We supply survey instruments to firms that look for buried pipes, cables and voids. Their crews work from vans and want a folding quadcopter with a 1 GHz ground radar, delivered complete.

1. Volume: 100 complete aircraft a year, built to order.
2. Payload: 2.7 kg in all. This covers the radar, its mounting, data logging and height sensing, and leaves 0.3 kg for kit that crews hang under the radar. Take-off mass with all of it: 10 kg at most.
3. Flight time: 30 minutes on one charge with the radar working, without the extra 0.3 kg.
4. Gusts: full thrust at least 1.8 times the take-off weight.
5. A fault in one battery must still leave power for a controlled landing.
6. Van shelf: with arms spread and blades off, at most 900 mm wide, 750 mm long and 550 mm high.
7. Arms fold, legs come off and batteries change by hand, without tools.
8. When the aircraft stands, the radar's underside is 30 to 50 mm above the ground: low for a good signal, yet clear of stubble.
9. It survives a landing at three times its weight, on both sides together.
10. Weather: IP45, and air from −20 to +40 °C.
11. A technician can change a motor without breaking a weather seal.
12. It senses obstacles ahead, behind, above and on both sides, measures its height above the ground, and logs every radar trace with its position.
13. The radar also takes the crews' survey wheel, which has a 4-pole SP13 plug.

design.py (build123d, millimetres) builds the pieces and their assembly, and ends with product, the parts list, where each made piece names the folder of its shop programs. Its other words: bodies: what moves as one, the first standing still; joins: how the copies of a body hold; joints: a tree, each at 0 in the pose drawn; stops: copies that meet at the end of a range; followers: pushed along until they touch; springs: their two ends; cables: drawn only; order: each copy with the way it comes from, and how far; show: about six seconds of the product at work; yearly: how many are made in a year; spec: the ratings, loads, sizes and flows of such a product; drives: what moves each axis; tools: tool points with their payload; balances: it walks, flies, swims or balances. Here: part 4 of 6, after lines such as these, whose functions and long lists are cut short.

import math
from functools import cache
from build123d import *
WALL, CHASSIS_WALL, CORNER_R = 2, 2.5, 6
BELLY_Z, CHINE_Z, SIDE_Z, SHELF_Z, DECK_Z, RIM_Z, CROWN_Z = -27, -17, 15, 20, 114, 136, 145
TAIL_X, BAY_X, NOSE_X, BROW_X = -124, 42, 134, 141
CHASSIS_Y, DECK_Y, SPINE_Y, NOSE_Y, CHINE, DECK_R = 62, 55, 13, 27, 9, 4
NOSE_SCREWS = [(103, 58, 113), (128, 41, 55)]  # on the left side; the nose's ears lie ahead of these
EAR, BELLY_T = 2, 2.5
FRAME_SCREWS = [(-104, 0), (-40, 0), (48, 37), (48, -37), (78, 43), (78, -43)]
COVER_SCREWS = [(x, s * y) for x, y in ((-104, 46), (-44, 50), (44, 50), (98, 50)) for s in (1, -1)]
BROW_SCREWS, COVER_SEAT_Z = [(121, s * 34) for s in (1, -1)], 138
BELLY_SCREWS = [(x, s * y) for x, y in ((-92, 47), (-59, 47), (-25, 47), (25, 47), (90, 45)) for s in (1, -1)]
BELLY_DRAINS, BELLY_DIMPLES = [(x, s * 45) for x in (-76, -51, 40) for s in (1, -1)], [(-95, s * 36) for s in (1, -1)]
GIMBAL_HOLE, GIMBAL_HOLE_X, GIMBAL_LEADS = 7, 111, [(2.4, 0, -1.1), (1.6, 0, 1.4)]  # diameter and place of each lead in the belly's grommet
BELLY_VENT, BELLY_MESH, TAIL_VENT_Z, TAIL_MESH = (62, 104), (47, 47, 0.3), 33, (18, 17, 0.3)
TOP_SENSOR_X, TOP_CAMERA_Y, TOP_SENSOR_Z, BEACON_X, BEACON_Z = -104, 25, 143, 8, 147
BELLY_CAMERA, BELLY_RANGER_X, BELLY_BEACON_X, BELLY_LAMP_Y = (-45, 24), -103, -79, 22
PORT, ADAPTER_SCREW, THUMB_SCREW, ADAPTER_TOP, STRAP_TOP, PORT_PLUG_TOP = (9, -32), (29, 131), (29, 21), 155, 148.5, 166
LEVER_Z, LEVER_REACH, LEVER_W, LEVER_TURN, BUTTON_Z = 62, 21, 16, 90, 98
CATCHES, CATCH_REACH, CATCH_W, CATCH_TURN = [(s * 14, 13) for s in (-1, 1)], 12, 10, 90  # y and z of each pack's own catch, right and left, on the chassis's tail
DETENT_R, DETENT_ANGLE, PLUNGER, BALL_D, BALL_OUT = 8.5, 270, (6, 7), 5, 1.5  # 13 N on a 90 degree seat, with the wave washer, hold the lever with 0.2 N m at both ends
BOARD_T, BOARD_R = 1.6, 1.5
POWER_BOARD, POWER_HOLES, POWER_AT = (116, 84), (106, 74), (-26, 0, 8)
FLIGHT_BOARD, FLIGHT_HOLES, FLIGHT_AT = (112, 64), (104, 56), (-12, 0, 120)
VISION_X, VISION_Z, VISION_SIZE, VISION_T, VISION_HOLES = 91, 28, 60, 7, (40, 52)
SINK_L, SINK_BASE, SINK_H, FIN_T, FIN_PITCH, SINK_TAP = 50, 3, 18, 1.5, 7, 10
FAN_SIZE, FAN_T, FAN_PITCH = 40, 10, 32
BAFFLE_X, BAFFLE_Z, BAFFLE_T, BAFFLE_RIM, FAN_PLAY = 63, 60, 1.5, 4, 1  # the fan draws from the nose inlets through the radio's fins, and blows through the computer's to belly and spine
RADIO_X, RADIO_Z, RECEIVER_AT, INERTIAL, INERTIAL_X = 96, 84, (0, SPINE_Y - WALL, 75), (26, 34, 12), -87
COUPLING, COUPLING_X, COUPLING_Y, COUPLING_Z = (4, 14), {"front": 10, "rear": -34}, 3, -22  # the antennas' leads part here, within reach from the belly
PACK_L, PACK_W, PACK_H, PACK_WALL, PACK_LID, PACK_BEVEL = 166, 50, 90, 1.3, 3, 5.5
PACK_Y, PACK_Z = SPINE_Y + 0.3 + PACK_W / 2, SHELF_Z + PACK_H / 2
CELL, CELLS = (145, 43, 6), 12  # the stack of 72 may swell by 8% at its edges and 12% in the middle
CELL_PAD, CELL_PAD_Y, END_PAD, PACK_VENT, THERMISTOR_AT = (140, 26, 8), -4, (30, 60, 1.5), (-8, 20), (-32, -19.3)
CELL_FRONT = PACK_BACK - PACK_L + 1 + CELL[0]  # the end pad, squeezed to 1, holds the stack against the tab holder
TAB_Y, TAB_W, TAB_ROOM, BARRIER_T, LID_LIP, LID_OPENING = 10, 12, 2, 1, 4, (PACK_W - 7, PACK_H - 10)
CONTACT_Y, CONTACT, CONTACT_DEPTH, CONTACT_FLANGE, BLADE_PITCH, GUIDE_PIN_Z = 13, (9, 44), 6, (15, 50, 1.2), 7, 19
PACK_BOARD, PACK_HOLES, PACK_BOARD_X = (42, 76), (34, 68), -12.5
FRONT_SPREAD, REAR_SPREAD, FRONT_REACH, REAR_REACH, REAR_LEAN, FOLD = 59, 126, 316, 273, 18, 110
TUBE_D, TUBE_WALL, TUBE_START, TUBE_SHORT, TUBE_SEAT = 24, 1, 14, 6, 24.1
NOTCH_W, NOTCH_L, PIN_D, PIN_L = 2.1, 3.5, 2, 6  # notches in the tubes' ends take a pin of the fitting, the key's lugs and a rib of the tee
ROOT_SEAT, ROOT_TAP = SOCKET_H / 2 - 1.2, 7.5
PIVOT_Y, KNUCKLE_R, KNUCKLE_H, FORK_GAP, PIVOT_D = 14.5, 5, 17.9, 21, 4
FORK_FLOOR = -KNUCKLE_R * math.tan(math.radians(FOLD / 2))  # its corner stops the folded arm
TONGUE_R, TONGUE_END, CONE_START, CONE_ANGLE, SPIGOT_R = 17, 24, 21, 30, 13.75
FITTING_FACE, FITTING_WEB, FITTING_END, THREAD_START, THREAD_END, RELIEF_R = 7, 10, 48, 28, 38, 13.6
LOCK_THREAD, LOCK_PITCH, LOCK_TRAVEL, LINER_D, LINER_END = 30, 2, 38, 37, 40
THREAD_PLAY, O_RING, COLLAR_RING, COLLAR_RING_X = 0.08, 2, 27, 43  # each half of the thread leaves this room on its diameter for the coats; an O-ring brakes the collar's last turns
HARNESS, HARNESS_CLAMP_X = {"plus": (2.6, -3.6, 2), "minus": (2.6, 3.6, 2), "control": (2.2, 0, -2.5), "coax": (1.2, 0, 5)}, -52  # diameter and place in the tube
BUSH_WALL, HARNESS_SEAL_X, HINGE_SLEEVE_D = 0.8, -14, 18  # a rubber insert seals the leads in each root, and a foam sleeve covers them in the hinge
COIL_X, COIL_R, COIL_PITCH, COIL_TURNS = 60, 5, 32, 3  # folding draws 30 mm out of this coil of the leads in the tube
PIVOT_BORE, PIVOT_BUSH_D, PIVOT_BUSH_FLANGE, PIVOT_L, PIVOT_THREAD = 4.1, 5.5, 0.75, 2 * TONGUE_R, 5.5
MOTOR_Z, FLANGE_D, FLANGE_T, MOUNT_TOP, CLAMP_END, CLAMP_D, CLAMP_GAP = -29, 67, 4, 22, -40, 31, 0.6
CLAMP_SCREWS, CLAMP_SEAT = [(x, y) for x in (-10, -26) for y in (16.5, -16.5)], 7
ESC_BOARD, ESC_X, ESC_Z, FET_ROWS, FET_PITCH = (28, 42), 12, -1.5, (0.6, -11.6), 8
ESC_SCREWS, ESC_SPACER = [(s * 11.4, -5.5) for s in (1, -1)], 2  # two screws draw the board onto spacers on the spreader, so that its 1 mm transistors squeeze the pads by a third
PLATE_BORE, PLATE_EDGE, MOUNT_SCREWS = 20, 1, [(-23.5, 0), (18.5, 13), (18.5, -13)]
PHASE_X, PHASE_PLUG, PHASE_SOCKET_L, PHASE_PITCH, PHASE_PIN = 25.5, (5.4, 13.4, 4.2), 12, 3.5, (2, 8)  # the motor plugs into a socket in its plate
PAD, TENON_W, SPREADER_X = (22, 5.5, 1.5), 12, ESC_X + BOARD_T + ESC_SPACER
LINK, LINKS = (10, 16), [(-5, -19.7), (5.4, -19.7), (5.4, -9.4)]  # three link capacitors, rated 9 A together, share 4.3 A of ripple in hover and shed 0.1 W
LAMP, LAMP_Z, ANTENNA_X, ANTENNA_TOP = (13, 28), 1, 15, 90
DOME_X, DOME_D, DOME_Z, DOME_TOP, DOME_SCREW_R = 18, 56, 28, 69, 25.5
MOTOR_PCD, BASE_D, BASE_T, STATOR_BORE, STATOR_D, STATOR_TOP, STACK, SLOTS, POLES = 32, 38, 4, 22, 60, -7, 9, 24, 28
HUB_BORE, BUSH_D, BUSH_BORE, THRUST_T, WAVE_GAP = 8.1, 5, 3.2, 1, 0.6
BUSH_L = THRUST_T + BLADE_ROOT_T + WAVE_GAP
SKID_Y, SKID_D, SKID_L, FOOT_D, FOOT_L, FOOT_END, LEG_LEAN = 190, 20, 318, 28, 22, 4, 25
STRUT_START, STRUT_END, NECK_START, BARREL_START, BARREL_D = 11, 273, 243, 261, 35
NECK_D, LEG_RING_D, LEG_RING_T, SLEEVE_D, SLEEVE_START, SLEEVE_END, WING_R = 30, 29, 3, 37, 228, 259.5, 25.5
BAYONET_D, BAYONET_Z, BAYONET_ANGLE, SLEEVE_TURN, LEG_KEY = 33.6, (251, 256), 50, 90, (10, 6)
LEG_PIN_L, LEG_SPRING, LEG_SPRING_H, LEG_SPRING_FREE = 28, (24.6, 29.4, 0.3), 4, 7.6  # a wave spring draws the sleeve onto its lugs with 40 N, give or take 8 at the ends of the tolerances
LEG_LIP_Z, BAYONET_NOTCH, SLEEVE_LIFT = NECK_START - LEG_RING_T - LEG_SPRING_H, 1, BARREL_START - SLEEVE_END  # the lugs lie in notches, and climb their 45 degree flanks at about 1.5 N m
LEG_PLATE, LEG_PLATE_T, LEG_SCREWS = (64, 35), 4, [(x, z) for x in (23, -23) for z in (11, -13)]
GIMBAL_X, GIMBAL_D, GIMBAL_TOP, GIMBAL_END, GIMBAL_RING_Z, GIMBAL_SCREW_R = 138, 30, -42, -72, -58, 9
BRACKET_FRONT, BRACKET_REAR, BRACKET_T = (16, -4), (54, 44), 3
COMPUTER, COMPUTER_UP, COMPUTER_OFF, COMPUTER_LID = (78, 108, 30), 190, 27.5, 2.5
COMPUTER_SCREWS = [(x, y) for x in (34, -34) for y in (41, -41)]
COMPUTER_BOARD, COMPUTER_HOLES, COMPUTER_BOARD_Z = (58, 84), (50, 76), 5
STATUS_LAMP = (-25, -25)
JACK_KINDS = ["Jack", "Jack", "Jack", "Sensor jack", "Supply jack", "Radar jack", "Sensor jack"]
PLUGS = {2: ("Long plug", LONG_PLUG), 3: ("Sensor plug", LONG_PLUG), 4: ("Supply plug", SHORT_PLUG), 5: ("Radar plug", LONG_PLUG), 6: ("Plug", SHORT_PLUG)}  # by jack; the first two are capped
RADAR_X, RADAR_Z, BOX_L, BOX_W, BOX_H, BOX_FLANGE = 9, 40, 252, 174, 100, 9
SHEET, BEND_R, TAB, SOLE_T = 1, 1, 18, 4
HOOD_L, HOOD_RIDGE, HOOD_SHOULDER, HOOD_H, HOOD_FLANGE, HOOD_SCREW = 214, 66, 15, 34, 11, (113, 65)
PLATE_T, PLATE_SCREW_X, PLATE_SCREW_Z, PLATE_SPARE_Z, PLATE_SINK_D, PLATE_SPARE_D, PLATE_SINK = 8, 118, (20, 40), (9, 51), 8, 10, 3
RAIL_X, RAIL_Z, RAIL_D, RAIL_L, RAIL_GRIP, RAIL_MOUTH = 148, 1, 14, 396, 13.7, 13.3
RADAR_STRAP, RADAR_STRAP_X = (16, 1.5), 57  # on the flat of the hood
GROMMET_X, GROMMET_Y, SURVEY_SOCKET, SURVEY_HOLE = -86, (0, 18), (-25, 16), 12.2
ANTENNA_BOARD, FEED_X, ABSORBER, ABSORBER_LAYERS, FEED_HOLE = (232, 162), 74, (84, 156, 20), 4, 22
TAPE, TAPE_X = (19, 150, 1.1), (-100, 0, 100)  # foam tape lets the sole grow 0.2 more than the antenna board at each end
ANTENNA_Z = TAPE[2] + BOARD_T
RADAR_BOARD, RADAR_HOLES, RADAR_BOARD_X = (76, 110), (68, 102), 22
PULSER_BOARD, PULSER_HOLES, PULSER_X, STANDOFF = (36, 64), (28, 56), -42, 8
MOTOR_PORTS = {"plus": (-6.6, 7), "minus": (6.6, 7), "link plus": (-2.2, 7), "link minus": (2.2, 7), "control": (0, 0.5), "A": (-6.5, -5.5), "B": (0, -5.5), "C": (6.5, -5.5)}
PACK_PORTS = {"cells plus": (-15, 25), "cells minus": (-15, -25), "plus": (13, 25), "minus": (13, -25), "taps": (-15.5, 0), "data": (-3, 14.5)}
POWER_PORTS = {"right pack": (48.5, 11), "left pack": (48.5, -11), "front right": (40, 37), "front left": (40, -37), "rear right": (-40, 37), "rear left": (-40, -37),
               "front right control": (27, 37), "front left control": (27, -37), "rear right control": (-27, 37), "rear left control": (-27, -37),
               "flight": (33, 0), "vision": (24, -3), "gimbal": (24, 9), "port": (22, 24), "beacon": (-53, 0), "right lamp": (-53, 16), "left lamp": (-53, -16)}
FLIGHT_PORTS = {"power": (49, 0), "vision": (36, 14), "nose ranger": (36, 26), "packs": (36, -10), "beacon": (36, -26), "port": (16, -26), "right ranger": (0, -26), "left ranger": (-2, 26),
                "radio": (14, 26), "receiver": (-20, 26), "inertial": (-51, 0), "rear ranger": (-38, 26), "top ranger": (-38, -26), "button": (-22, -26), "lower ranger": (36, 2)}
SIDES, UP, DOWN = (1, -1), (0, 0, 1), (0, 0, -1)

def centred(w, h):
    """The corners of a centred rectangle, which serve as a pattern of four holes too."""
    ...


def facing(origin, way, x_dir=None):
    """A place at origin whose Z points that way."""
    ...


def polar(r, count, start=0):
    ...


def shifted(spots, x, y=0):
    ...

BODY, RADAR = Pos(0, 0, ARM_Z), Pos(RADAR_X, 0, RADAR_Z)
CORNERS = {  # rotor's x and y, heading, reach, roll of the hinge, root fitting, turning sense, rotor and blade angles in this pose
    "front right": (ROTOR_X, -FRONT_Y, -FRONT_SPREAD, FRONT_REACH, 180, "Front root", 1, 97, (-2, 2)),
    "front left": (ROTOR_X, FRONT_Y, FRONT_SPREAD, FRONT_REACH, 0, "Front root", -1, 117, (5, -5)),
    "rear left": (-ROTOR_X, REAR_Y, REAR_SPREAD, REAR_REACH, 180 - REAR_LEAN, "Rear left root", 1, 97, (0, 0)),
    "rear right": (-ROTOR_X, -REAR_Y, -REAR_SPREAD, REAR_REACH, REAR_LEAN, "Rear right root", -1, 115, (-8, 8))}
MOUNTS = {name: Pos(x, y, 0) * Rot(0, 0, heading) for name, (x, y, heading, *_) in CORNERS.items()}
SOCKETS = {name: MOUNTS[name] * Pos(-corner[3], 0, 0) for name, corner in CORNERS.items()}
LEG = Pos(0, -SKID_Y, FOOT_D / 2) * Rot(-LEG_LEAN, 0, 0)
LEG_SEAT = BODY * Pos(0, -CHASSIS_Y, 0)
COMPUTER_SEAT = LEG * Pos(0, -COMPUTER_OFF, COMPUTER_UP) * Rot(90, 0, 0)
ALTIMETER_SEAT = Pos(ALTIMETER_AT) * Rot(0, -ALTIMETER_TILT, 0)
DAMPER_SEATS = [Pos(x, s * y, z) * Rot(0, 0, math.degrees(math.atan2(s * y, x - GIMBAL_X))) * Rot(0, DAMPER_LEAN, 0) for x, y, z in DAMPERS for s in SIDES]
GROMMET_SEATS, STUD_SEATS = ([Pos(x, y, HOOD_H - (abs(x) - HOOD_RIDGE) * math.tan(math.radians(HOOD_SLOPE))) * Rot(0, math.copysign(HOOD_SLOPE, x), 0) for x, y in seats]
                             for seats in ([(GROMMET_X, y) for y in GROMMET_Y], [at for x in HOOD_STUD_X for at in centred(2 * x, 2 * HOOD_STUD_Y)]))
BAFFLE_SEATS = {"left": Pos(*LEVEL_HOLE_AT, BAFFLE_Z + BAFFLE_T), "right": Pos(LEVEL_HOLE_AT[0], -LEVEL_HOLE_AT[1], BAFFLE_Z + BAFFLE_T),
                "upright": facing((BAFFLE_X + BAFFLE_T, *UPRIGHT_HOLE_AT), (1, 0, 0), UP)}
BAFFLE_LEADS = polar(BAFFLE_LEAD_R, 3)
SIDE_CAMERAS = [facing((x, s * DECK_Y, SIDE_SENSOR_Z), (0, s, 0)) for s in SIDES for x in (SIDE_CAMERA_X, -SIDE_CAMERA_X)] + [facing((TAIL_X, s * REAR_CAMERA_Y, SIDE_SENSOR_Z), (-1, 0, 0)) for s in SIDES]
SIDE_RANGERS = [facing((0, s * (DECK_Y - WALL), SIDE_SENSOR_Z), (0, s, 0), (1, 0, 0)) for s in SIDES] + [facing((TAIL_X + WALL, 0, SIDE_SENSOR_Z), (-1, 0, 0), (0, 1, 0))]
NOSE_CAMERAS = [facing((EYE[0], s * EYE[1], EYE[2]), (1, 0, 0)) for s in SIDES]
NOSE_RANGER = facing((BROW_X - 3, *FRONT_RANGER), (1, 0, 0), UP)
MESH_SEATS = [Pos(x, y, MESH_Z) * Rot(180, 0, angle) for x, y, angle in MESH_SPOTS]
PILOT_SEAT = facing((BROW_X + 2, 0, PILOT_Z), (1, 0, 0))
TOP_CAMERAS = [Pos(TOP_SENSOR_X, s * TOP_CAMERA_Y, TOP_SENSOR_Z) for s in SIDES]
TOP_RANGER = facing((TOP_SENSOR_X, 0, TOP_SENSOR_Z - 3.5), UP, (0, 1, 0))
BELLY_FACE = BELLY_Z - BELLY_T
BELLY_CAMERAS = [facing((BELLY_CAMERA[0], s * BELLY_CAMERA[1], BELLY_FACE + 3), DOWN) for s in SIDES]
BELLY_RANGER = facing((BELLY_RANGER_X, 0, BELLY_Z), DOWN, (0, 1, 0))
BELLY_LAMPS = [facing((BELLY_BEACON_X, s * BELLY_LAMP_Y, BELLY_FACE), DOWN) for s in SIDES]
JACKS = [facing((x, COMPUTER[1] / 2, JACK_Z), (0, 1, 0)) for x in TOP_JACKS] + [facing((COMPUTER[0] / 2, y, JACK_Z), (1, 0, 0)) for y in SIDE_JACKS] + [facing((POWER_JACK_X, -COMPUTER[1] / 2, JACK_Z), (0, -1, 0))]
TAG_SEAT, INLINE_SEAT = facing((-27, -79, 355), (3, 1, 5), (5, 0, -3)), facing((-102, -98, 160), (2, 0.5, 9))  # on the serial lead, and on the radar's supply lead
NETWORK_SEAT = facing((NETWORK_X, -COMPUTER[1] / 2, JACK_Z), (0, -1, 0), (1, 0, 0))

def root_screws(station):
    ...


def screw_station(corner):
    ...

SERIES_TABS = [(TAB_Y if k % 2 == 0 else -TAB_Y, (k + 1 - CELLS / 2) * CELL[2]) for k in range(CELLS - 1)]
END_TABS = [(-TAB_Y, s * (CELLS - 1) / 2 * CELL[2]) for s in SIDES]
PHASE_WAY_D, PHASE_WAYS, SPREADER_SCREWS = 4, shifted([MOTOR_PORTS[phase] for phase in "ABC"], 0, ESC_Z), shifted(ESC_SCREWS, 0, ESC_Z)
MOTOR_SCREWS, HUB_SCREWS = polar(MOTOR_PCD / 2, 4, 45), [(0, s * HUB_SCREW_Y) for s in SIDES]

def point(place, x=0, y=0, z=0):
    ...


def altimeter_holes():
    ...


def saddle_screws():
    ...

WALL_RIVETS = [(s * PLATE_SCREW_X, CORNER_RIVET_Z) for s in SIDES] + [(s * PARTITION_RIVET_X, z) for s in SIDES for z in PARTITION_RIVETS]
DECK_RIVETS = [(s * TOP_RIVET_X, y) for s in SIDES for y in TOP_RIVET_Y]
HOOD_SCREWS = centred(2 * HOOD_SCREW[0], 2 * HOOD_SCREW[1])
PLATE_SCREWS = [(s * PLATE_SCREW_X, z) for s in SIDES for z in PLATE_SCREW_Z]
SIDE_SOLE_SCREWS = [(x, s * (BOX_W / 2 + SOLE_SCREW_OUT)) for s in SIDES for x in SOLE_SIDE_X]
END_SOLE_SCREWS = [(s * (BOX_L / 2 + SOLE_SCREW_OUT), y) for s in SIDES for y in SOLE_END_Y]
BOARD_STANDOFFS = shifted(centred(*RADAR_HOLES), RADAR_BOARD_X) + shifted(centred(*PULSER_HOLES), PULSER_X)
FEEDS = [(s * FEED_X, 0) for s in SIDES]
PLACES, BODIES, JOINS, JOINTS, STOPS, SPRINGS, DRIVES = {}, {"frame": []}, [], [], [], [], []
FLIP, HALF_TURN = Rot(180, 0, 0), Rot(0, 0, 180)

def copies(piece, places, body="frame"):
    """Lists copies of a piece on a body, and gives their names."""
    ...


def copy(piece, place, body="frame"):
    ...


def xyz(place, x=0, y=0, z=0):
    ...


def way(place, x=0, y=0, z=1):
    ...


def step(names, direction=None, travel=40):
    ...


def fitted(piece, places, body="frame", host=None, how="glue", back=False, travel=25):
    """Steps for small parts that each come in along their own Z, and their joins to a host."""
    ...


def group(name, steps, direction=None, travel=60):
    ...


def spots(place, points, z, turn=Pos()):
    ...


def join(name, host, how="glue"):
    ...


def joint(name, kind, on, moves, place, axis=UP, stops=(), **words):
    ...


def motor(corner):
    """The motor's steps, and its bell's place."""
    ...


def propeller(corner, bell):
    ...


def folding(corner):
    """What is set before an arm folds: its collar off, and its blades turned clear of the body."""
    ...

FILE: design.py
def arm(corner):
    """Steps for the root fitting, for the arm, and for its propeller."""
    _, _, _, reach, roll, root_piece, *_ = CORNERS[corner]
    name, lock, front = f"{corner} arm", f"{corner} collar", "front" in corner
    socket, pod = BODY * SOCKETS[corner], BODY * MOUNTS[corner]
    hinge = socket * Rot(roll, 0, 0)
    pivot = hinge * Pos(0, PIVOT_Y, 0) * (FLIP if roll > 90 else Pos())
    out = way(hinge, 1, 0, 0)

    root = copy(root_piece, hinge)
    screws = root_screws(screw_station(corner))
    bush = fitted("Front harness bush" if front else "Rear harness bush", [hinge * facing((FORK_FLOOR, 0, 0), (1, 0, 0))], host=root, how="press", travel=70)
    lining = bush[0]["put"][0]
    seals = [step(join(copy("Harness seal", socket * Pos(HARNESS_SEAL_X, 0, 0)), lining, "press"), out),
             *fitted("Hinge sleeve", [hinge * facing((FORK_FLOOR + BUSH_WALL, 0, 0), (1, 0, 0))], host=lining)]
    root_steps = [*group(f"{corner} root", [step(root), *bush, *seals], out), *fitted("Screw M3x8", spots(socket, screws, ROOT_SEAT) + spots(socket, screws, -ROOT_SEAT, FLIP)),
                  step(join(join(copy("Root seal", socket), root), "Chassis-1")) | {"in_place": "poured"}]

    motor_steps, bell = motor(corner)
    mount, cap, plate = copy("Motor mount", pod, name), copy("Mount cap", pod, name), copy("Motor plate", pod * Pos(0, 0, MOTOR_Z), name)
    upright = pod * facing((SPREADER_X, 0, 0), (1, 0, 0), (0, 1, 0))
    spreader = join(copy("Heat spreader", upright, name), plate)
    pads = fitted("Thermal pad", spots(upright, [(0, ESC_Z + row) for row in FET_ROWS], 0, FLIP), name, spreader)
    pads += fitted("Lead bush", spots(upright, PHASE_WAYS, FLANGE_T), name, spreader, "press", travel=10)
    card = pod * facing((ESC_X, 0, ESC_Z), (1, 0, 0), (0, 1, 0))
    controller = [step(spreader), *pads, *fitted("Board spacer", spots(upright, SPREADER_SCREWS, 0, FLIP), name, travel=10),
                  *fitted("Motor board", [card], name, back=True), *fitted("Screw M2x8", spots(card, ESC_SCREWS, 0, FLIP), name)]
    links = [join(link, mount) for link in copies("Link capacitor", [pod * facing((x, -LINK[1] / 2, z), (0, 1, 0)) for x, z in LINKS], name)]
    phases = pod * Pos(PHASE_X, 0, MOTOR_Z)
    outlet = fitted("Phase socket", [phases], name, plate)
    mount_steps = [step(mount), *fitted("Insert M3", spots(pod, MOUNT_SCREWS, MOTOR_Z + FLANGE_T, FLIP), name, mount, "press"), step(links[:2], DOWN), step(links[2], UP, 50),
                   *group(f"{corner} plate", [step(plate), *outlet], DOWN), *fitted("Screw M3x10 black", spots(pod, MOUNT_SCREWS, MOTOR_Z, FLIP), name),
                   *group(f"{corner} controller", controller, UP)]
    motor_steps = [*fitted("Phase plug", [phases], name, outlet[0]["put"][0], "press", back=True), *group(f"{corner} motor", motor_steps, DOWN),
                   *fitted("Screw M3x8 cap", spots(pod, MOTOR_SCREWS, MOTOR_Z - BASE_T, FLIP), name, travel=35)]

    fitting = copy("Arm fitting", hinge, name)
    tube = join(copy("Front arm tube" if front else root_piece.replace("root", "arm tube"), hinge * facing((TUBE_START, 0, 0), (1, 0, 0), (0, 1, 0)), name), fitting)
    liner = copy("Collar liner", hinge, lock)
    collar = join(copy("Collar", hinge, lock), liner)
    brake = copy("Collar O-ring", hinge * facing((COLLAR_RING_X, 0, 0), (1, 0, 0)), lock)
    faces = [pivot * turn * Pos(0, 0, KNUCKLE_H / 2) for turn in (Pos(), FLIP)]
    steps = [step(fitting), *fitted("Pivot bush", faces, name, fitting, "press")]
    washers = copies("Friction washer", [face * Pos(0, 0, PIVOT_BUSH_FLANGE) for face in faces], name)
    steps += [step(join(washer, bush["put"][0]), bush["from"]) for washer, bush in zip(washers, steps[1:])]
    steps += [*fitted("Dowel pin", [hinge * facing((TUBE_START + PIN_D, TONGUE_R - 0.1 - PIN_L, 0), (0, 1, 0))], name, fitting, "press"), step(tube, out, 50),
              *fitted("Harness bush", [hinge * facing((FITTING_FACE, 0, 0), (-1, 0, 0))], name, fitting, "press"),
              step(join(copy("Harness clamp", pod * Pos(HARNESS_CLAMP_X, 0, 0), name), tube, "press"), out, 60),
              *group(lock, [step(collar), step(brake, way(hinge, -1, 0, 0)), step(liner, way(hinge, -1, 0, 0))], out, reach), step(join(copy("Tube key", pod, name), tube), out),
              *group(f"{corner} mount", mount_steps, DOWN), step(cap, UP, 50),
              *fitted("Screw 2.9x16", spots(pod, CLAMP_SCREWS, CLAMP_SEAT), name), step(join(join(copy("Mount seal", pod, name), mount), cap)) | {"in_place": "poured"},
              *fitted("Lamp lens", [pod * facing((29, 0, LAMP_Z), (1, 0, 0), (0, 1, 0))], name, cap), *motor_steps]
    join(mount, tube, "clamp"), join(cap, tube, "clamp")
    if front:
        steps += fitted("Radio antenna", [pod * Pos(ANTENNA_X, 0, MOUNT_TOP)], name, cap) + fitted("Antenna housing", [pod * Pos(ANTENNA_X, 0, MOUNT_TOP)], name, cap, travel=70)
    else:
        top = pod * Pos(DOME_X, 0, DOME_Z)
        base = join(copy("Dome base", pod * Pos(DOME_X, 0, MOUNT_TOP), name), cap)
        steps += group(f"{corner} dome", [step(base), *fitted("Satellite antenna", [top], name, base), step(copy("Dome", top, name), UP, 45),
                                          *fitted("Screw 2.2x6.5", spots(top, polar(DOME_SCREW_R, 4, 45), -2, FLIP), name)], UP)
    arm_steps = [*group(name, steps, out), *fitted("Pivot bolt", [pivot * Pos(0, 0, TONGUE_R)], travel=45),
                 *fitted("Washer M3", [pivot * Pos(0, 0, -TONGUE_R) * FLIP]), *fitted("Lock nut M3", [pivot * Pos(0, 0, -TONGUE_R - 0.5) * FLIP])]

    first = folding(corner)
    if front:  # the rear arm folds first, up and over the front one's way
        behind = corner.replace("front", "rear")
        first |= folding(behind) | {f"{behind} fold": FOLD}
    joint(f"{corner} fold", "hinge", "frame", name, hinge * Pos(0, PIVOT_Y, 0), range=[0, FOLD], after=first, holds_by=[washers[0], root], stops=[(0, (fitting, root)), (FOLD, (fitting, root))])
    # The collar leaves its thread after 14 mm and slides the rest of its way
    joint(lock, "screw", name, lock, hinge, (1, 0, 0), range=[0, LOCK_TRAVEL / LOCK_PITCH * 360], pitch=LOCK_PITCH, comes_out=True, holds_by=[liner, fitting], stops=[(0, (liner, root))])
    return root_steps, arm_steps, propeller(corner, bell)


def on_body(places):
    return [BODY * place for place in places]


def body_steps():
    """Steps for all that is built before the arms' leads are plugged, and for the covers."""
    frame, nose, top, belly = (copy(piece, BODY) for piece in ("Upper frame", "Nose shell", "Top cover", "Belly cover"))
    vision, radio = BODY * Pos(VISION_X, 0, VISION_Z), BODY * Pos(RADIO_X, 0, RADIO_Z)
    sink = vision * Pos(0, 0, VISION_T)
    steps = [*fitted("Vision computer", [vision]), *fitted("Heat sink", [sink]), *fitted("Screw 2.9x16", spots(sink, centred(*VISION_HOLES), SINK_BASE)),
             *fitted("Fan", [sink * Pos(0, 0, SINK_H)]), *fitted("Screw M3x16", spots(sink, centred(FAN_PITCH, FAN_PITCH), SINK_H + FAN_T))]
    steps += fitted("Fan collar", [BODY * Pos(VISION_X, 0, BAFFLE_Z + BAFFLE_T / 2)], host="Fan-1") + fitted("Frame gasket", [BODY], host="Chassis-1")
    contacts = [pack * PACK_CONTACT for pack in PACKS]
    boots = fitted("Plug boot", contacts, host=frame, back=True)
    plugs = [join(plug, boot) for plug, boot in zip(copies("Pack plug", contacts), boots[0]["put"])]
    plunger = [join(copy("Ball plunger", DETENT), frame), copy("Plunger ball", DETENT * Pos(0, 0, BALL_OUT - BALL_D / 2), "detent")]
    steps += group("upper frame", [
        step(frame), *fitted("Camera", on_body(SIDE_CAMERAS), host=frame), *fitted("Ranger", on_body(SIDE_RANGERS), host=frame, back=True, travel=8), *boots, step(plugs, (-1, 0, 0), 25),
        *fitted("Power button", [BODY * facing((TAIL_X, 0, BUTTON_Z), (-1, 0, 0))], host=frame), *fitted("Insert M3", [LEVER], host=frame, how="press"), step(plunger, (-1, 0, 0)),
        step(join(copy("Tail mesh", BODY * facing((TAIL_X + WALL, 0, TAIL_VENT_Z), (1, 0, 0), (0, 1, 0))), frame)) | {"path": [[3, 0, 0], [0, 0, -40]]},
        *fitted("Baffle grommet", on_body(BAFFLE_SEATS.values()), host=frame, how="snap", travel=10),
        step(join(copy("Satellite receiver", BODY * facing(RECEIVER_AT, (0, -1, 0), (1, 0, 0))), frame), UP, 90),
        step(copy("Heat sink", radio * FLIP), UP, 80), *fitted("Radio module", [radio], travel=60), *fitted("Screw 2.9x16", spots(radio, centred(*VISION_HOLES), VISION_T), travel=60),
        *fitted("Inertial unit", [BODY * Pos(INERTIAL_X, 0, DECK_Z + WALL)], host=frame),
        *fitted("Flight board", [FLIGHT]), *fitted("Screw 2.2x6.5", spots(FLIGHT, centred(*FLIGHT_HOLES), BOARD_T))], UP, 70)
    steps += fitted("Screw 2.9x9.5", spots(BODY, FRAME_SCREWS, SHELF_Z - CHASSIS_WALL - 1, FLIP), travel=60)
    steps += fitted("Power board", [POWER], travel=45) + fitted("Screw 2.9x9.5", spots(POWER, centred(*POWER_HOLES), BOARD_T))
    steps += group("nose", [step(nose), *fitted("Camera", on_body(NOSE_CAMERAS), host=nose), *fitted("Pilot camera", [BODY * PILOT_SEAT], host=nose),
                            *fitted("Ranger", [BODY * NOSE_RANGER], host=nose, back=True, travel=10)], (1, 0, 0))
    steps += fitted("Screw 2.2x9.5", [BODY * facing((x + EAR, s * y, z), (1, 0, 0)) for x, y, z in NOSE_SCREWS for s in SIDES])
    steps.append(step([join(copy(piece, BODY), frame) for piece in ("Nose seal", "Mirrored nose seal")]) | {"in_place": "poured"})

    covers = [step(copies("Coax coupling", on_body([coupling(corner) for corner in CORNERS])), DOWN), *fitted("Top gasket", [BODY], host=frame), *fitted("Belly gasket", [BODY], host="Chassis-1", back=True)]
    covers += group("top cover", [step(top), *fitted("Camera", on_body(TOP_CAMERAS), host=top), *fitted("Ranger", [BODY * TOP_RANGER], host=top, back=True),
                                  *fitted("Beacon", [BODY * Pos(BEACON_X, 0, BEACON_Z)], host=top), *fitted("Port socket", [BODY * Pos(*PORT, 0)], host=top),
                                  *fitted("Vent mesh", on_body(MESH_SEATS), host=top), *fitted("Insert M3", [BODY * Pos(*THUMB_SCREW, CROWN_Z)], host=top, how="press")], UP)
    covers += fitted("Screw 2.2x9.5", spots(BODY, COVER_SCREWS + BROW_SCREWS, COVER_SEAT_Z))
    covers += group("belly cover", [step(belly), *fitted("Camera", on_body(BELLY_CAMERAS), host=belly), *fitted("Landing lamp", on_body(BELLY_LAMPS), host=belly),
                                    *fitted("Ranger", [BODY * BELLY_RANGER], host=belly, back=True), *fitted("Beacon", [BODY * Pos(BELLY_BEACON_X, 0, BELLY_FACE) * FLIP], host=belly),
                                    *fitted("Belly grommet", [BODY * Pos(GIMBAL_HOLE_X, 0, BELLY_Z)], host=belly, how="snap", travel=10), *fitted("Belly mesh", [BODY * Pos(sum(BELLY_VENT) / 2, 0, BELLY_Z)], host=belly),
                                    *fitted("Drain mesh", [BODY * Pos(x, y, BELLY_Z) for x, y in BELLY_DRAINS], host=belly)], DOWN)
    return steps, covers + fitted("Screw 2.2x9.5", spots(BODY, BELLY_SCREWS, BELLY_FACE, FLIP))


def coupling(corner):
    """Where an arm's antenna lead is plugged; Z points to that arm's end of the aircraft."""
    end, side = corner.split()
    return facing((COUPLING_X[end], COUPLING_Y if side == "left" else -COUPLING_Y, COUPLING_Z), (1 if end == "front" else -1, 0, 0))


def leg_steps(side, turn):
    seat, leg, lock = turn * LEG_SEAT, turn * LEG, f"{side} leg lock"
    along, away = way(leg), way(leg, z=-1)
    outward = [seat * facing((x, 0, z), (0, -1, 0)) for x, z in LEG_SCREWS]
    socket, strut, tee = copy("Leg socket", seat), copy("Strut", leg * Pos(0, 0, STRUT_START)), copy("Leg tee", leg)
    steps = [*fitted("Insert M3", outward, host="Chassis-1", how="press"), step(socket, way(seat, 0, -1, 0)), *fitted("Screw M3x8", [place * Pos(0, 0, LEG_PLATE_T) for place in outward])]
    spring, sleeve = copy("Leg spring", leg * Pos(0, 0, LEG_LIP_Z)), copy("Leg sleeve", leg * Pos(0, 0, SLEEVE_START), lock)
    steps += group(f"{side} strut", [step(strut), step(spring, along), *fitted("Leg ring", [leg * Pos(0, 0, NECK_START)], host=strut, travel=45),
                                     *fitted("Spring pin", [leg * facing((-LEG_PIN_L / 2, 0, NECK_START), (1, 0, 0))], host=strut, how="press", travel=35)], away)
    steps.append(step(sleeve, away, SLEEVE_END) | {"turn": {"at": xyz(leg), "axis": away, "angle": SLEEVE_TURN}})  # pushed up against its spring while it turns
    joint(lock, "turn-slide", "frame", lock, leg, DOWN, range={"slide": [-SLEEVE_LIFT, 0], "turn": [0, SLEEVE_TURN]}, after={f"{lock}.slide": -SLEEVE_LIFT}, holds_by=[spring, sleeve])
    STOPS.extend({"joint": f"{lock}.{move}", "at": at, "between": [sleeve, socket]} for move, at in (("slide", -SLEEVE_LIFT), ("slide", 0), ("turn", 0), ("turn", SLEEVE_TURN)))
    SPRINGS.append({"copy": spring, "from": ["frame", xyz(leg, z=LEG_LIP_Z + LEG_SPRING_H)], "to": [lock, xyz(leg, z=LEG_LIP_Z)]})
    skid = join(copy("Skid", leg * facing((-SKID_L / 2, 0, 0), (1, 0, 0))), tee)
    feet = [leg * facing((s * (SKID_L / 2 + FOOT_END), 0, 0), (-s, 0, 0)) for s in SIDES]
    join(strut, tee)
    return steps + group(f"{side} skid", [step(tee), step(skid, (1, 0, 0), 200), *fitted("Foot", feet, host=skid, how="press", back=True)], away)


def bracket_steps():
    bracket, carrier = copy("Camera bracket", BODY), copy("Camera carrier", BODY)
    port = join(copy("Gimbal port", BODY * Pos(GIMBAL_X, 0, 0)), carrier)
    dampers = fitted("Damper", on_body(DAMPER_SEATS), host=bracket, how="snap", back=True, travel=30)
    for name in (each["put"][0] for each in dampers):
        join(name, carrier, "snap")
    steps = group("camera bracket", [step(bracket), *dampers, *group("camera carrier", [step(carrier), step(port, UP)], DOWN)], (1, 0, -1))
    steps += fitted("Screw 2.9x9.5", [BODY * facing((NOSE_X + BRACKET_T, s * BRACKET_FRONT[0], BRACKET_FRONT[1]), (1, 0, 0)) for s in SIDES])
    steps += fitted("Screw 2.9x13", spots(BODY, [(BRACKET_REAR[0], s * BRACKET_REAR[1]) for s in SIDES], BELLY_FACE - BRACKET_T, FLIP))
    steps += group("altimeter", [step(copy("Altimeter bracket", BODY)), *fitted("Altimeter", [BODY * ALTIMETER_SEAT], back=True),
                                 *fitted("Screw M3x8", spots(BODY * ALTIMETER_SEAT, altimeter_holes(), BRACKET_T))], DOWN)
    return steps + fitted("Screw M3x8", spots(BODY, shifted(polar(GIMBAL_SCREW_R, 3, 60), GIMBAL_X), GIMBAL_END - BRACKET_T, FLIP))


def computer_steps():
    seat, height = COMPUTER_SEAT, COMPUTER[2] - COMPUTER_LID
    case, strap = copy("Computer case", seat), copy("Computer strap", seat)
    carrier = seat * Pos(0, 0, COMPUTER_BOARD_Z)
    jacks = [join(copy(kind, seat * place), case) for kind, place in zip(JACK_KINDS, JACKS)]
    steps = group("computer", [
        step(case), *fitted("Computer board", [carrier]), *fitted("Screw 2.2x6.5", spots(carrier, centred(*COMPUTER_HOLES), BOARD_T)),
        *[step(jack, way(seat * place), 25) for jack, place in zip(jacks, JACKS)], *fitted("Network jack", [seat * NETWORK_SEAT], host=case),
        *fitted("Computer gasket", [seat], host=case), *fitted("Computer lid", [seat * Pos(0, 0, height)]), *fitted("Light pipe", [seat * Pos(*STATUS_LAMP, COMPUTER[2])], host="Computer lid-1"),
        *fitted("Screw 2.2x6.5", spots(seat, COMPUTER_SCREWS, height + 1.2))], way(seat))
    steps += [step(strap, way(seat, z=-1)), *fitted("Screw 2.9x9.5", spots(seat, saddle_screws(), -COMPUTER_OFF - CLAMP_GAP / 2 - 3, FLIP))]
    join(case, "Strut-1", "clamp"), join(strap, "Strut-1", "clamp")
    for k, (jack, place) in enumerate(zip(jacks, JACKS)):
        steps += fitted(PLUGS[k][0] if k in PLUGS else "Jack cap", [seat * place], host=jack, how="press", travel=10)
    steps += fitted("Network plug", [seat * NETWORK_SEAT], host="Network jack-1", how="snap", travel=12)
    x, z = ADAPTER_SCREW
    steps += fitted("Port adapter", [BODY]) + fitted("Screw 2.9x13", [BODY * facing((x, -DECK_Y - 5, z), (0, -1, 0))]) + fitted("Thumb screw", [BODY * Pos(*THUMB_SCREW, STRAP_TOP)])
    return steps + fitted("Port plug", [BODY * Pos(*PORT, 0)], host="Port socket-1", how="press")


def wall_places(points, y):
    return [RADAR * facing((x, s * y, z), (0, s, 0)) for x, z in points for s in SIDES]

def radar_steps():
    w, deck = BOX_W / 2, RADAR * Pos(0, 0, BOX_H)
    steps = []
    for s in SIDES:
        rail = copy("Rail", RADAR * facing((s * RAIL_X, -RAIL_L / 2, RAIL_Z), (0, 1, 0)))
        ends = [step(rail)]
        for side, turn in ((-1, Pos()), (1, HALF_TURN)):
            clamp = copy(f"{'Front' if s > 0 else 'Rear'} {'left' if side > 0 else 'right'} clamp", Pos(RADAR_X + s * RAIL_X, side * SKID_Y, FOOT_D / 2) * turn)
            join(clamp, rail), join(clamp, "Skid-1" if side < 0 else "Skid-2", "snap")  # its jaws snap over the skid and stay sprung on it
            ends.append(step(clamp, (0, side, 0)))
        steps += group("front rail" if s > 0 else "rear rail", ends, UP, 30)

    shield = copy("Shield", RADAR)
    box = [step(shield), *fitted("Standoff", spots(deck, BOARD_STANDOFFS, -SHEET), host=shield, how="press", back=True), *fitted("Feed grommet", spots(deck, FEEDS, 0), host=shield, how="snap", travel=10)]
    for name, s, turn in (("front", 1, Pos()), ("rear", -1, HALF_TURN)):
        box.append(step(copy("Partition", RADAR * turn), DOWN, 110))
        wall = copy("End wall", RADAR * turn)
        nuts = [RADAR * turn * facing((PLATE_SCREW_X, side * (w - 2 * SHEET), z), (0, -side, 0)) for z in PLATE_SCREW_Z for side in SIDES]
        box += group(f"{name} wall", [step(wall), *fitted("Clinch nut M4", nuts, host=wall, how="press", travel=10),
                                      *fitted("Clinch nut M3", spots(deck * turn, [(HOOD_SCREW[0], side * HOOD_SCREW[1]) for side in SIDES], -2 * SHEET, FLIP), host=wall, how="press", travel=10)], (s, 0, 0))
    box += fitted("Rivet", wall_places(WALL_RIVETS, w) + spots(deck, DECK_RIVETS, 0), travel=10)
    sole = copy("Sole", RADAR)
    below = copy("Antenna board", RADAR * Pos(0, 0, TAPE[2]))
    tapes = [join(join(tape, sole), below) for tape in copies("Antenna tape", [RADAR * Pos(x, 0, 0) for x in TAPE_X])]
    antenna = [step(sole), step(tapes, UP), step(below, UP)]
    for x, _ in FEEDS:
        host = below
        for k in range(ABSORBER_LAYERS):
            host = join(copy("Absorber", RADAR * Pos(x, 0, ANTENNA_Z + k * ABSORBER[2])), host)
            antenna.append(step(host, UP))
    sole_screws = SIDE_SOLE_SCREWS + END_SOLE_SCREWS
    box += group("antenna", antenna, DOWN, 100) + fitted("Screw M3x10", spots(RADAR, sole_screws, -SOLE_T, FLIP)) + fitted("Lock nut M3", spots(RADAR, sole_screws, SHEET))
    box += fitted("Radar board", [RADAR_CARD]) + fitted("Pulser board", [PULSER_CARD]) + fitted("Screw M3x6", spots(deck, BOARD_STANDOFFS, STANDOFF - SHEET + BOARD_T))
    hood, socket = copy("Hood", deck), deck * facing((SURVEY_SOCKET[0], -w, SURVEY_SOCKET[1]), (0, -1, 0))
    beads = [join(copy(piece, deck * turn), hood) for piece in ("Seam sealer", "Mirrored seam sealer") for turn in (Pos(), HALF_TURN)]
    ties = copies("Cable tie", [deck * seat * Pos(0, 0, -SHEET - 3.05) for seat in GROMMET_SEATS])  # drawn tight on the leads, against the grommets
    box += group("hood", [step(hood), *fitted("Flush stud", [deck * seat * FLIP for seat in STUD_SEATS], host=hood, how="press", back=True, travel=10),
                          step(beads) | {"in_place": "poured"}, *fitted("Hood gasket", [deck], host=hood, back=True), *fitted("Grommet", [deck * seat for seat in GROMMET_SEATS], host=hood, how="snap", travel=10), *fitted("Survey socket", [socket]),
                          *fitted("Panel nut", [socket * Pos(0, 0, -SHEET) * FLIP]), *fitted("Survey cap", [socket]), step(ties) | {"in_place": "tied"}], UP)
    box += fitted("Screw M3x6", spots(deck, HOOD_SCREWS, SHEET))
    for side in (-1, 1):
        for piece, s in (("Corner plate", -side), ("Mirrored corner plate", side)):
            plate = copy(piece, RADAR * facing((0, side * w, 0), (0, side, 0), (-side, 0, 0)))
            join(plate, "Rail-1" if s > 0 else "Rail-2", "snap")  # the jaws snap over the rail and stay sprung on it
            box.append(step(plate, (0, side, 0)))
    box += fitted("Screw M4x10", wall_places(PLATE_SCREWS, w + PLATE_T - PLATE_SINK))
    straps = copies("Radar strap", [Pos(RADAR_X + s * RADAR_STRAP_X, 0, 0) for s in SIDES])
    return steps + [{"group": "radar", "steps": box}, {"put": ["@radar"], "path": [[0, 0, 16], [-340, 0, 0]]}, step(straps) | {"in_place": "tied"}]


def battery_steps():
    steps, stack = [], CELLS * CELL[2]
    lever = copy("Battery lever", LEVER * Pos(0, 0, WAVE_GAP), "lever")
    for side, pack in zip(("right", "left"), PACKS):
        name, middle = f"{side} battery", CELL_FRONT - CELL[0] / 2
        case = copy("Battery case", pack, name)
        lid = join(copy("Battery lid", pack, name), case)
        card, up = pack * PACK_CARD, way(pack)
        cells = copies("Cell", [pack * Pos(middle, 0, k * CELL[2] - stack / 2) for k in range(CELLS)], name)
        core = [step(cells[0]), *[step(join(cell, below), up) for below, cell in zip(cells, cells[1:])]]  # taped together, welded and wired in the open, before the case goes on
        for turn, cell in ((Pos(), cells[-1]), (FLIP, cells[0])):
            core += fitted("Cell pad", [pack * Pos(middle, CELL_PAD_Y, 0) * turn * Pos(0, 0, stack / 2)], name, cell)
        core += fitted("Thermistor", [pack * Pos(*THERMISTOR_AT, stack / 2)], name, cells[-1])
        core += fitted("End pad", [pack * facing((CELL_FRONT - CELL[0], 0, 0), (-1, 0, 0), (0, 1, 0))], name, cells[CELLS // 2])
        core.append(step(join(join(copy("Tab holder", pack, name), cells[CELLS // 2]), lid), (1, 0, 0)))
        head = [step(lid), *fitted("Pack socket", [pack * PACK_CONTACT], name, lid), *fitted("Pack vent", [pack * facing((-PACK_LID, *PACK_VENT), (-1, 0, 0), (0, 1, 0))], name, lid),
                *fitted("Battery board", [card], name, back=True), *fitted("Screw 2.2x6.5", spots(card, centred(*PACK_HOLES), 0, FLIP), name)]
        steps += group(name, [*core, *group(f"{name} lid", head, (1, 0, 0)), step(case, (-1, 0, 0), PACK_L)], (-1, 0, 0), PACK_L + 20)
        joint(name, "slide", "frame", name, pack, (-1, 0, 0), range=[0, PACK_L], after={"battery lever": LEVER_TURN, f"{side} catch": CATCH_TURN}, comes_out=True, holds_by=[lever, case], stops=[(0, (lid, "Upper frame-1"))])
    waves = fitted("Wave washer", CATCH_SEATS)
    steps += fitted("Pivot sleeve", CATCH_SEATS) + waves
    for side, seat, wave in zip(("right", "left"), CATCH_SEATS, waves[0]["put"]):
        name = f"{side} catch"
        catch = copy("Pack catch", seat * Pos(0, 0, WAVE_GAP), name)
        joint(name, "hinge", "frame", name, seat, holds_by=[wave, catch])
        steps.append(step(catch, (-1, 0, 0)))
    steps += fitted("Washer M3", [seat * Pos(0, 0, BUSH_L) for seat in CATCH_SEATS]) + fitted("Screw M3x12", [seat * Pos(0, 0, BUSH_L + 0.5) for seat in CATCH_SEATS])
    steps += fitted("Pivot sleeve", [LEVER]) + fitted("Wave washer", [LEVER])
    joint("battery lever", "hinge", "frame", "lever", LEVER, range=[0, LEVER_TURN], holds_by=["Plunger ball-1", lever], stops=[(at, (lever, "Upper frame-1")) for at in (0, LEVER_TURN)])
    joint("detent", "slide", "frame", "detent", DETENT, range=[-BALL_OUT, 0], stops=[(-BALL_OUT, ("Plunger ball-1", "Ball plunger-1")), (0, ("Plunger ball-1", lever))])
    return steps + [step(lever, (-1, 0, 0)), *fitted("Washer M3", [LEVER * Pos(0, 0, BUSH_L)]), *fitted("Screw M3x12", [LEVER * Pos(0, 0, BUSH_L + 0.5)])]


PACKS = [BODY * Pos(BAY_X, -PACK_Y, PACK_Z), BODY * Pos(BAY_X, PACK_Y, PACK_Z) * FLIP]
PACK_CONTACT, PACK_CARD = facing((0, CONTACT_Y, 0), (1, 0, 0), (0, 1, 0)), facing((PACK_BOARD_X, 0, 0), (1, 0, 0), (0, 1, 0))
LEVER = BODY * facing((TAIL_X, 0, LEVER_Z), (-1, 0, 0), (0, 1, 0))
CATCH_SEATS = [BODY * facing((TAIL_X, y, z), (-1, 0, 0), UP) for y, z in CATCHES]
DETENT = LEVER * Pos(*polar(DETENT_R, 1, DETENT_ANGLE)[0], 0)
POWER, FLIGHT = BODY * Pos(POWER_AT) * FLIP, BODY * Pos(FLIGHT_AT)
RADAR_CARD, PULSER_CARD = (RADAR * Pos(x, 0, BOX_H - SHEET + STANDOFF) for x in (RADAR_BOARD_X, PULSER_X))
ORDER = [step(copy("Chassis", BODY)), *fitted("Insert M3", CATCH_SEATS, host="Chassis-1", how="press")]
ROOT_STEPS, ARM_STEPS, PROPELLER_STEPS = (sum(steps, []) for steps in zip(*[arm(corner) for corner in CORNERS]))
BODY_STEPS, COVER_STEPS = body_steps()
ORDER += ROOT_STEPS + BODY_STEPS + leg_steps("right", Pos()) + leg_steps("left", HALF_TURN) + ARM_STEPS + COVER_STEPS + bracket_steps() + computer_steps() + radar_steps() + battery_steps() + PROPELLER_STEPS
ORDER += [step(copy("Cable tag", TAG_SEAT)) | {"in_place": "tied"}, step(copy("Inline plug", INLINE_SEAT), (0, -1, 0))]


# ---------------------------------------------------------------- cables
# Rails: two packs of 12 cells give 52.8 V and 38 A each through a 50 A fuse and their own switches. The power board joins them, feeds each arm through a 25 A fuse,
#   and has four converters, each on a fuse of its own: 24 V 4 A (all of it at the expansion port, or up to 2 A at the gimbal port), 12 V 2 A (vision computer, fan,
#   radio), 5 V 1 A (flight board, inertial unit, receiver) and 5 V 2 A (lamps and rangers), which through a diode stands in for the flight board's.
#   The onboard computer makes 12 V 2 A for radar and altimeter from the expansion port.
# Motors: 9 A in hover, 18 A peak, which each board measures and limits. Plus and minus of 1.3 mm2 and a control lead run through root, hinge and tube to the motor
#   board in the mount, and three phase leads from there to the stator. The boards switch at 48 kHz and sense the back EMF: there are no encoders and no brakes.
#   The stator's leads have a plug, and slack enough to pull it once the motor is off its plate.
# On, off and stop: each pole of the button on the tail runs by way of the flight board to one pack's board, which switches that pack, and so the drives.
#   A pack first charges the link capacitors through a resistor, and reports through an optocoupler, so that nothing flows once it is off.
#   When the flight board drops ARMED, the gate drivers of all four motor boards lose their supply.
# Polarity: the cells are welded in, and a pack's guide grooves let it into a bay only one way up.
# Plugs: on each board, sockets of one series and pin count have one pin-out.
# Cameras, fan and the gimbal port's video and control lines go to the vision computer, and its video by a network lead to the radio; rangers, inertial unit, receiver
#   and the radio's serial lines go to the flight board, the lower lamps to the power board, the four antennas by coax to radio and receiver.
# A lead of several cores is one cable, and the plugs on the boards aren't drawn

CABLES = []
RED, JET, SLATE, PALE, WHITE, AMBER = "#c0281e rubber", "black rubber", "#9aa4b2 plastic", "#d2d2ca plastic", "#e4e4e2 plastic", "#b87a1e plastic"
POLES_OF_SUPPLY = (("plus", 1, RED), ("minus", -1, JET))


def run(place, *points, body="frame"):
    return [(body, point(place, *at)) for at in points]


def port(card, at, rise=0, body="frame", side=1):
    """A lead's end on a board, and the corner above it."""
    return run(card, *[(*at, BOARD_T / 2 + side * z) for z in (2.8, rise) if z], body=body)


def cable(d, finish, *runs):
    """A lead along straight runs, whose corners are rounded as widely as they allow."""
    corners = [corner for each in runs for corner in each]
    legs = [b - a for (_, a), (_, b) in zip(corners, corners[1:])]
    room = [leg.length / (1 if k in (0, len(legs) - 1) else 2) for k, leg in enumerate(legs)]
    through = [(*corners[0], legs[0])]
    for k, (body, at) in enumerate(corners[1:-1]):
        reach = min(room[k], room[k + 1], 8 * d)
        through += [(body, at - legs[k].normalized() * reach, legs[k]), (body, at + legs[k + 1].normalized() * reach, legs[k + 1])]
    through.append((*corners[-1], legs[-1]))
    kept = through[:1] + [b for a, b in zip(through, through[1:]) if (b[1] - a[1]).length > 0.3]
    CABLES.append({"d": d, "finish": finish, "through": [[body, [round(v, 2) for v in at], [round(v, 4) for v in leg.normalized()]] for body, at, leg in kept]})


def from_power(name, rise, dx=0, dy=0):
    x, y = POWER_PORTS[name]
    return port(POWER, (x + dx, y + dy), rise)


def to_flight(name, rise=10):
    return port(FLIGHT, FLIGHT_PORTS[name], rise)[::-1]


def through_baffle(seat, k):
    """Straight through one hole of a grommet, from the fan's intake to its exhaust."""
    return run(BODY * BAFFLE_SEATS[seat], *[(*BAFFLE_LEADS[k], z) for z in (10, 2.5, -4.5, -11)])


def to_vision(x, s):
    """Down beside the vision computer, and into its edge."""
    low = VISION_Z + VISION_T / 2
    return run(BODY, (x, s * 37.5, 41), (x, s * 36.5, low), (x, s * (VISION_SIZE / 2 + 1), low))


def behind_baffle(x, y, to_x):
    """From the deck down the tower, and under the baffle to the vision computer."""
    return run(BODY, (x, y, DECK_Z + 4), (x, y, 44)) + to_vision(to_x, math.copysign(1, y))


def arm_cables(corner):
    name, front, s = f"{corner} arm", "front" in corner, 1 if "left" in corner else -1
    socket, pod = BODY * SOCKETS[corner], BODY * MOUNTS[corner]
    card = pod * facing((ESC_X, 0, ESC_Z), (1, 0, 0), (0, 1, 0))

    def along(lead):
        """From the loop of slack in the chassis, through the beam, the seal and the hinge, round the coil in the tube, and through the clamp."""
        _, y, z = HARNESS[lead]
        entry = run(BODY, (62, s * 3, z - 4)) + run(socket, (-102, y, z - 2)) if front else run(socket, (-80, y, z - 7))
        coil = [(COIL_X + k * COIL_PITCH / 6, y + u, z + v) for k, (u, v) in enumerate(COIL_TURNS * polar(COIL_R, 6))]
        return (entry + run(socket, (-58, y, z), (-9, y, z)) + run(socket, (12, y, z), (COIL_X - 20, y, z), *coil, body=name)
                + run(pod, (HARNESS_CLAMP_X - 20, y, z), (HARNESS_CLAMP_X, y, z), (-10, y, z), body=name))

    for pole, k, finish in POLES_OF_SUPPLY:  # the slack in the chassis lets the plugs reach out of the belly
        low = -21 - 1.5 * k if front else -18
        slack = run(BODY, (-20, s * 33, low), (-20, s * 11, low), (40, s * 13 + 2 * k, low)) if front else run(BODY, (-56 + 3 * k, s * (12 - 2 * k), -17), (-68, s * (-8 - 2 * k), -15))
        cable(HARNESS[pole][0], finish, from_power(corner, POWER_AT[2] - low - BOARD_T / 2, 2.5 * k), slack, along(pole), port(card, MOTOR_PORTS[pole], body=name, side=-1))
        legs = [run(pod, *[(x + 1.8 * k, LINK[1] / 2 + out, z - 1.8 * k) for out in (0, 3)], body=name) for x, z in LINKS]  # a wire along the capacitors' legs, and on to the board
        for leg, following in zip(legs, legs[1:]):
            cable(1.6, finish, leg, following[::-1])
        over = ESC_Z + MOTOR_PORTS[pole][1] + 3.5 + 0.5 * k
        cable(1.6, finish, legs[-1], run(pod, (4.5 + 1.2 * k, 10.5, over), (4.5 + 1.2 * k, -2.2 * k, over), body=name), port(card, MOTOR_PORTS[f"link {pole}"], 5.5, name, -1)[::-1])
    slack = run(BODY, (-28, s * 33, -10), (-28, s * 12, -13), (40, s * 9, -13)) if front else run(BODY, (-62, s * 16, -11), (-72, s * -4, -11))
    cable(HARNESS["control"][0], SLATE, from_power(f"{corner} control", 16), slack, along("control"), port(card, MOTOR_PORTS["control"], body=name, side=-1))
    for k, phase, (y, z) in zip((-1, 0, 1), "ABC", PHASE_WAYS):
        cable(1.8, JET, port(card, MOTOR_PORTS[phase], body=name), run(pod, (SPREADER_X + FLANGE_T + 1, y, z), (PHASE_X, y, z), (PHASE_X, k * PHASE_PITCH, MOTOR_Z + PHASE_SOCKET_L + 3),
                                                                       (PHASE_X, k * PHASE_PITCH, MOTOR_Z + PHASE_SOCKET_L), body=name))
        r, level = PHASE_X + 1.8 * k, MOTOR_Z - PHASE_PLUG[2] + 1.1  # the stator's own leads lie in an arc over its coils
        arc = [(*polar(r, 1, angle)[0], level) for angle in range(30, 106 + 15 * k, 15)]
        cable(1.8, JET, run(pod, (r, PHASE_PLUG[1] / 2, level), *arc, (*polar(r, 1, 120 + 15 * k)[0], MOTOR_Z + STATOR_TOP + 2.4), body=name))
    plug, ends = BODY * coupling(corner), COUPLING[1] / 2
    if front:
        pigtail = (run(BODY, (81, s * 31, RADIO_Z + 3.5), (81, s * 39, RADIO_Z + 3.5)) + through_baffle(corner.split()[1], 1)
                   + run(BODY, (58, s * 35, 44), (50, s * 20, 36), (50, s * 20, -8), (-12, s * 7, -12)))
    else:
        pigtail = run(BODY, (30, 6 + 2 * s, 60), (48, 6 + 2 * s, 60), (48.5, s * 4, 30), (48.5, s * 4, -9), (-6, s * 3, -10))
    cable(HARNESS["coax"][0], JET, pigtail, run(plug, (0, 0, -ends - 12), (0, 0, -ends)))
    cable(HARNESS["coax"][0], JET, run(plug, (0, 0, ends), (0, 0, ends + 14)), along("coax"), run(pod, (8.5, 0, 6), (8.5, 0, MOUNT_TOP if front else DOME_Z), body=name))


def battery_cables(side, pack):
    name, s, card = f"{side} battery", 1 if side == "left" else -1, pack * PACK_CARD
    plug, top, over, beside = BAY_X + CONTACT_DEPTH, CELLS / 2 * CELL[2], -PACK_LID - PACK_BOARD_X - BOARD_T / 2, -PACK_BOARD[0] / 2 - 1.2
    for (pole, k, finish), tab in zip(POLES_OF_SUPPLY, END_TABS):  # inside the pack, copper strips of 8 x 0.5; those from the cells are sleeved in polyimide, and run on the board's side of the barrier
        between = CELL_FRONT + TAB_ROOM + BARRIER_T + 0.8
        cable(0.5, AMBER, run(pack, (CELL_FRONT, *tab), (between - 1, *tab), (between, *tab), (between, *PACK_PORTS[f"cells {pole}"]), (PACK_BOARD_X - 0.3, *PACK_PORTS[f"cells {pole}"]), body=name))
        y, z = PACK_PORTS[pole]
        cable(0.5, "copper", run(pack, (PACK_BOARD_X + BOARD_T + 0.3, y, z), (-6.5, y, z), (-6.5, y, k * CONTACT[1] / 2), body=name))
        y, z, level = s * POWER_PORTS["right pack"][1] + 3.6 * k, PACK_Z - s * 14 * k, POWER_AT[2] - BOARD_T - 4.2
        cable(3.4, finish, run(BODY, (plug, s * (PACK_Y - CONTACT_Y), z), (60, s * (PACK_Y - CONTACT_Y), z), (56, y, 26), (56, y, level), (26, y, level)))
    for y, z in SERIES_TABS:  # the tabs, welded in series and folded into their pockets
        cable(0.5, "aluminium", run(pack, *[(CELL_FRONT + out, y, z + side * CELL[2] / 2) for out, side in ((0, -1), (TAB_ROOM - 0.6, -1), (TAB_ROOM - 0.6, 1), (0, 1))], body=name))
    x, y = THERMISTOR_AT
    for d, start in ((0.5, [(CELL_FRONT, -20, 0), (CELL_FRONT + 1, -20, 0), (CELL_FRONT + 1, beside, 0)]),  # flat cable of the cell taps, and the thermistor's
                     (0.6, [(x + 6, y, top + 0.3), (x + 9, y, top + 1), (x + 9, beside, top + 1), (x + 9, beside, top - 2), (x + 9, beside, 6), (CELL_FRONT - 1, beside, 6)])):
        cable(d, WHITE, run(pack, *start, (PACK_BOARD_X + 3, beside, start[-1][2]), (-5, -19, 0), body=name), port(card, PACK_PORTS["taps"], over, name)[::-1])
    cable(1.2, SLATE, port(card, PACK_PORTS["data"], over - 1, name), run(pack, (-5.5, CONTACT_Y - CONTACT[0] / 2, 7), body=name))
    cable(1.2, SLATE, run(BODY, (plug, s * (PACK_Y - CONTACT_Y), PACK_Z), (56, s * 27, PACK_Z), (58, s * 30, 90), (58, s * 26 - 2, 131)), to_flight("packs", 11))
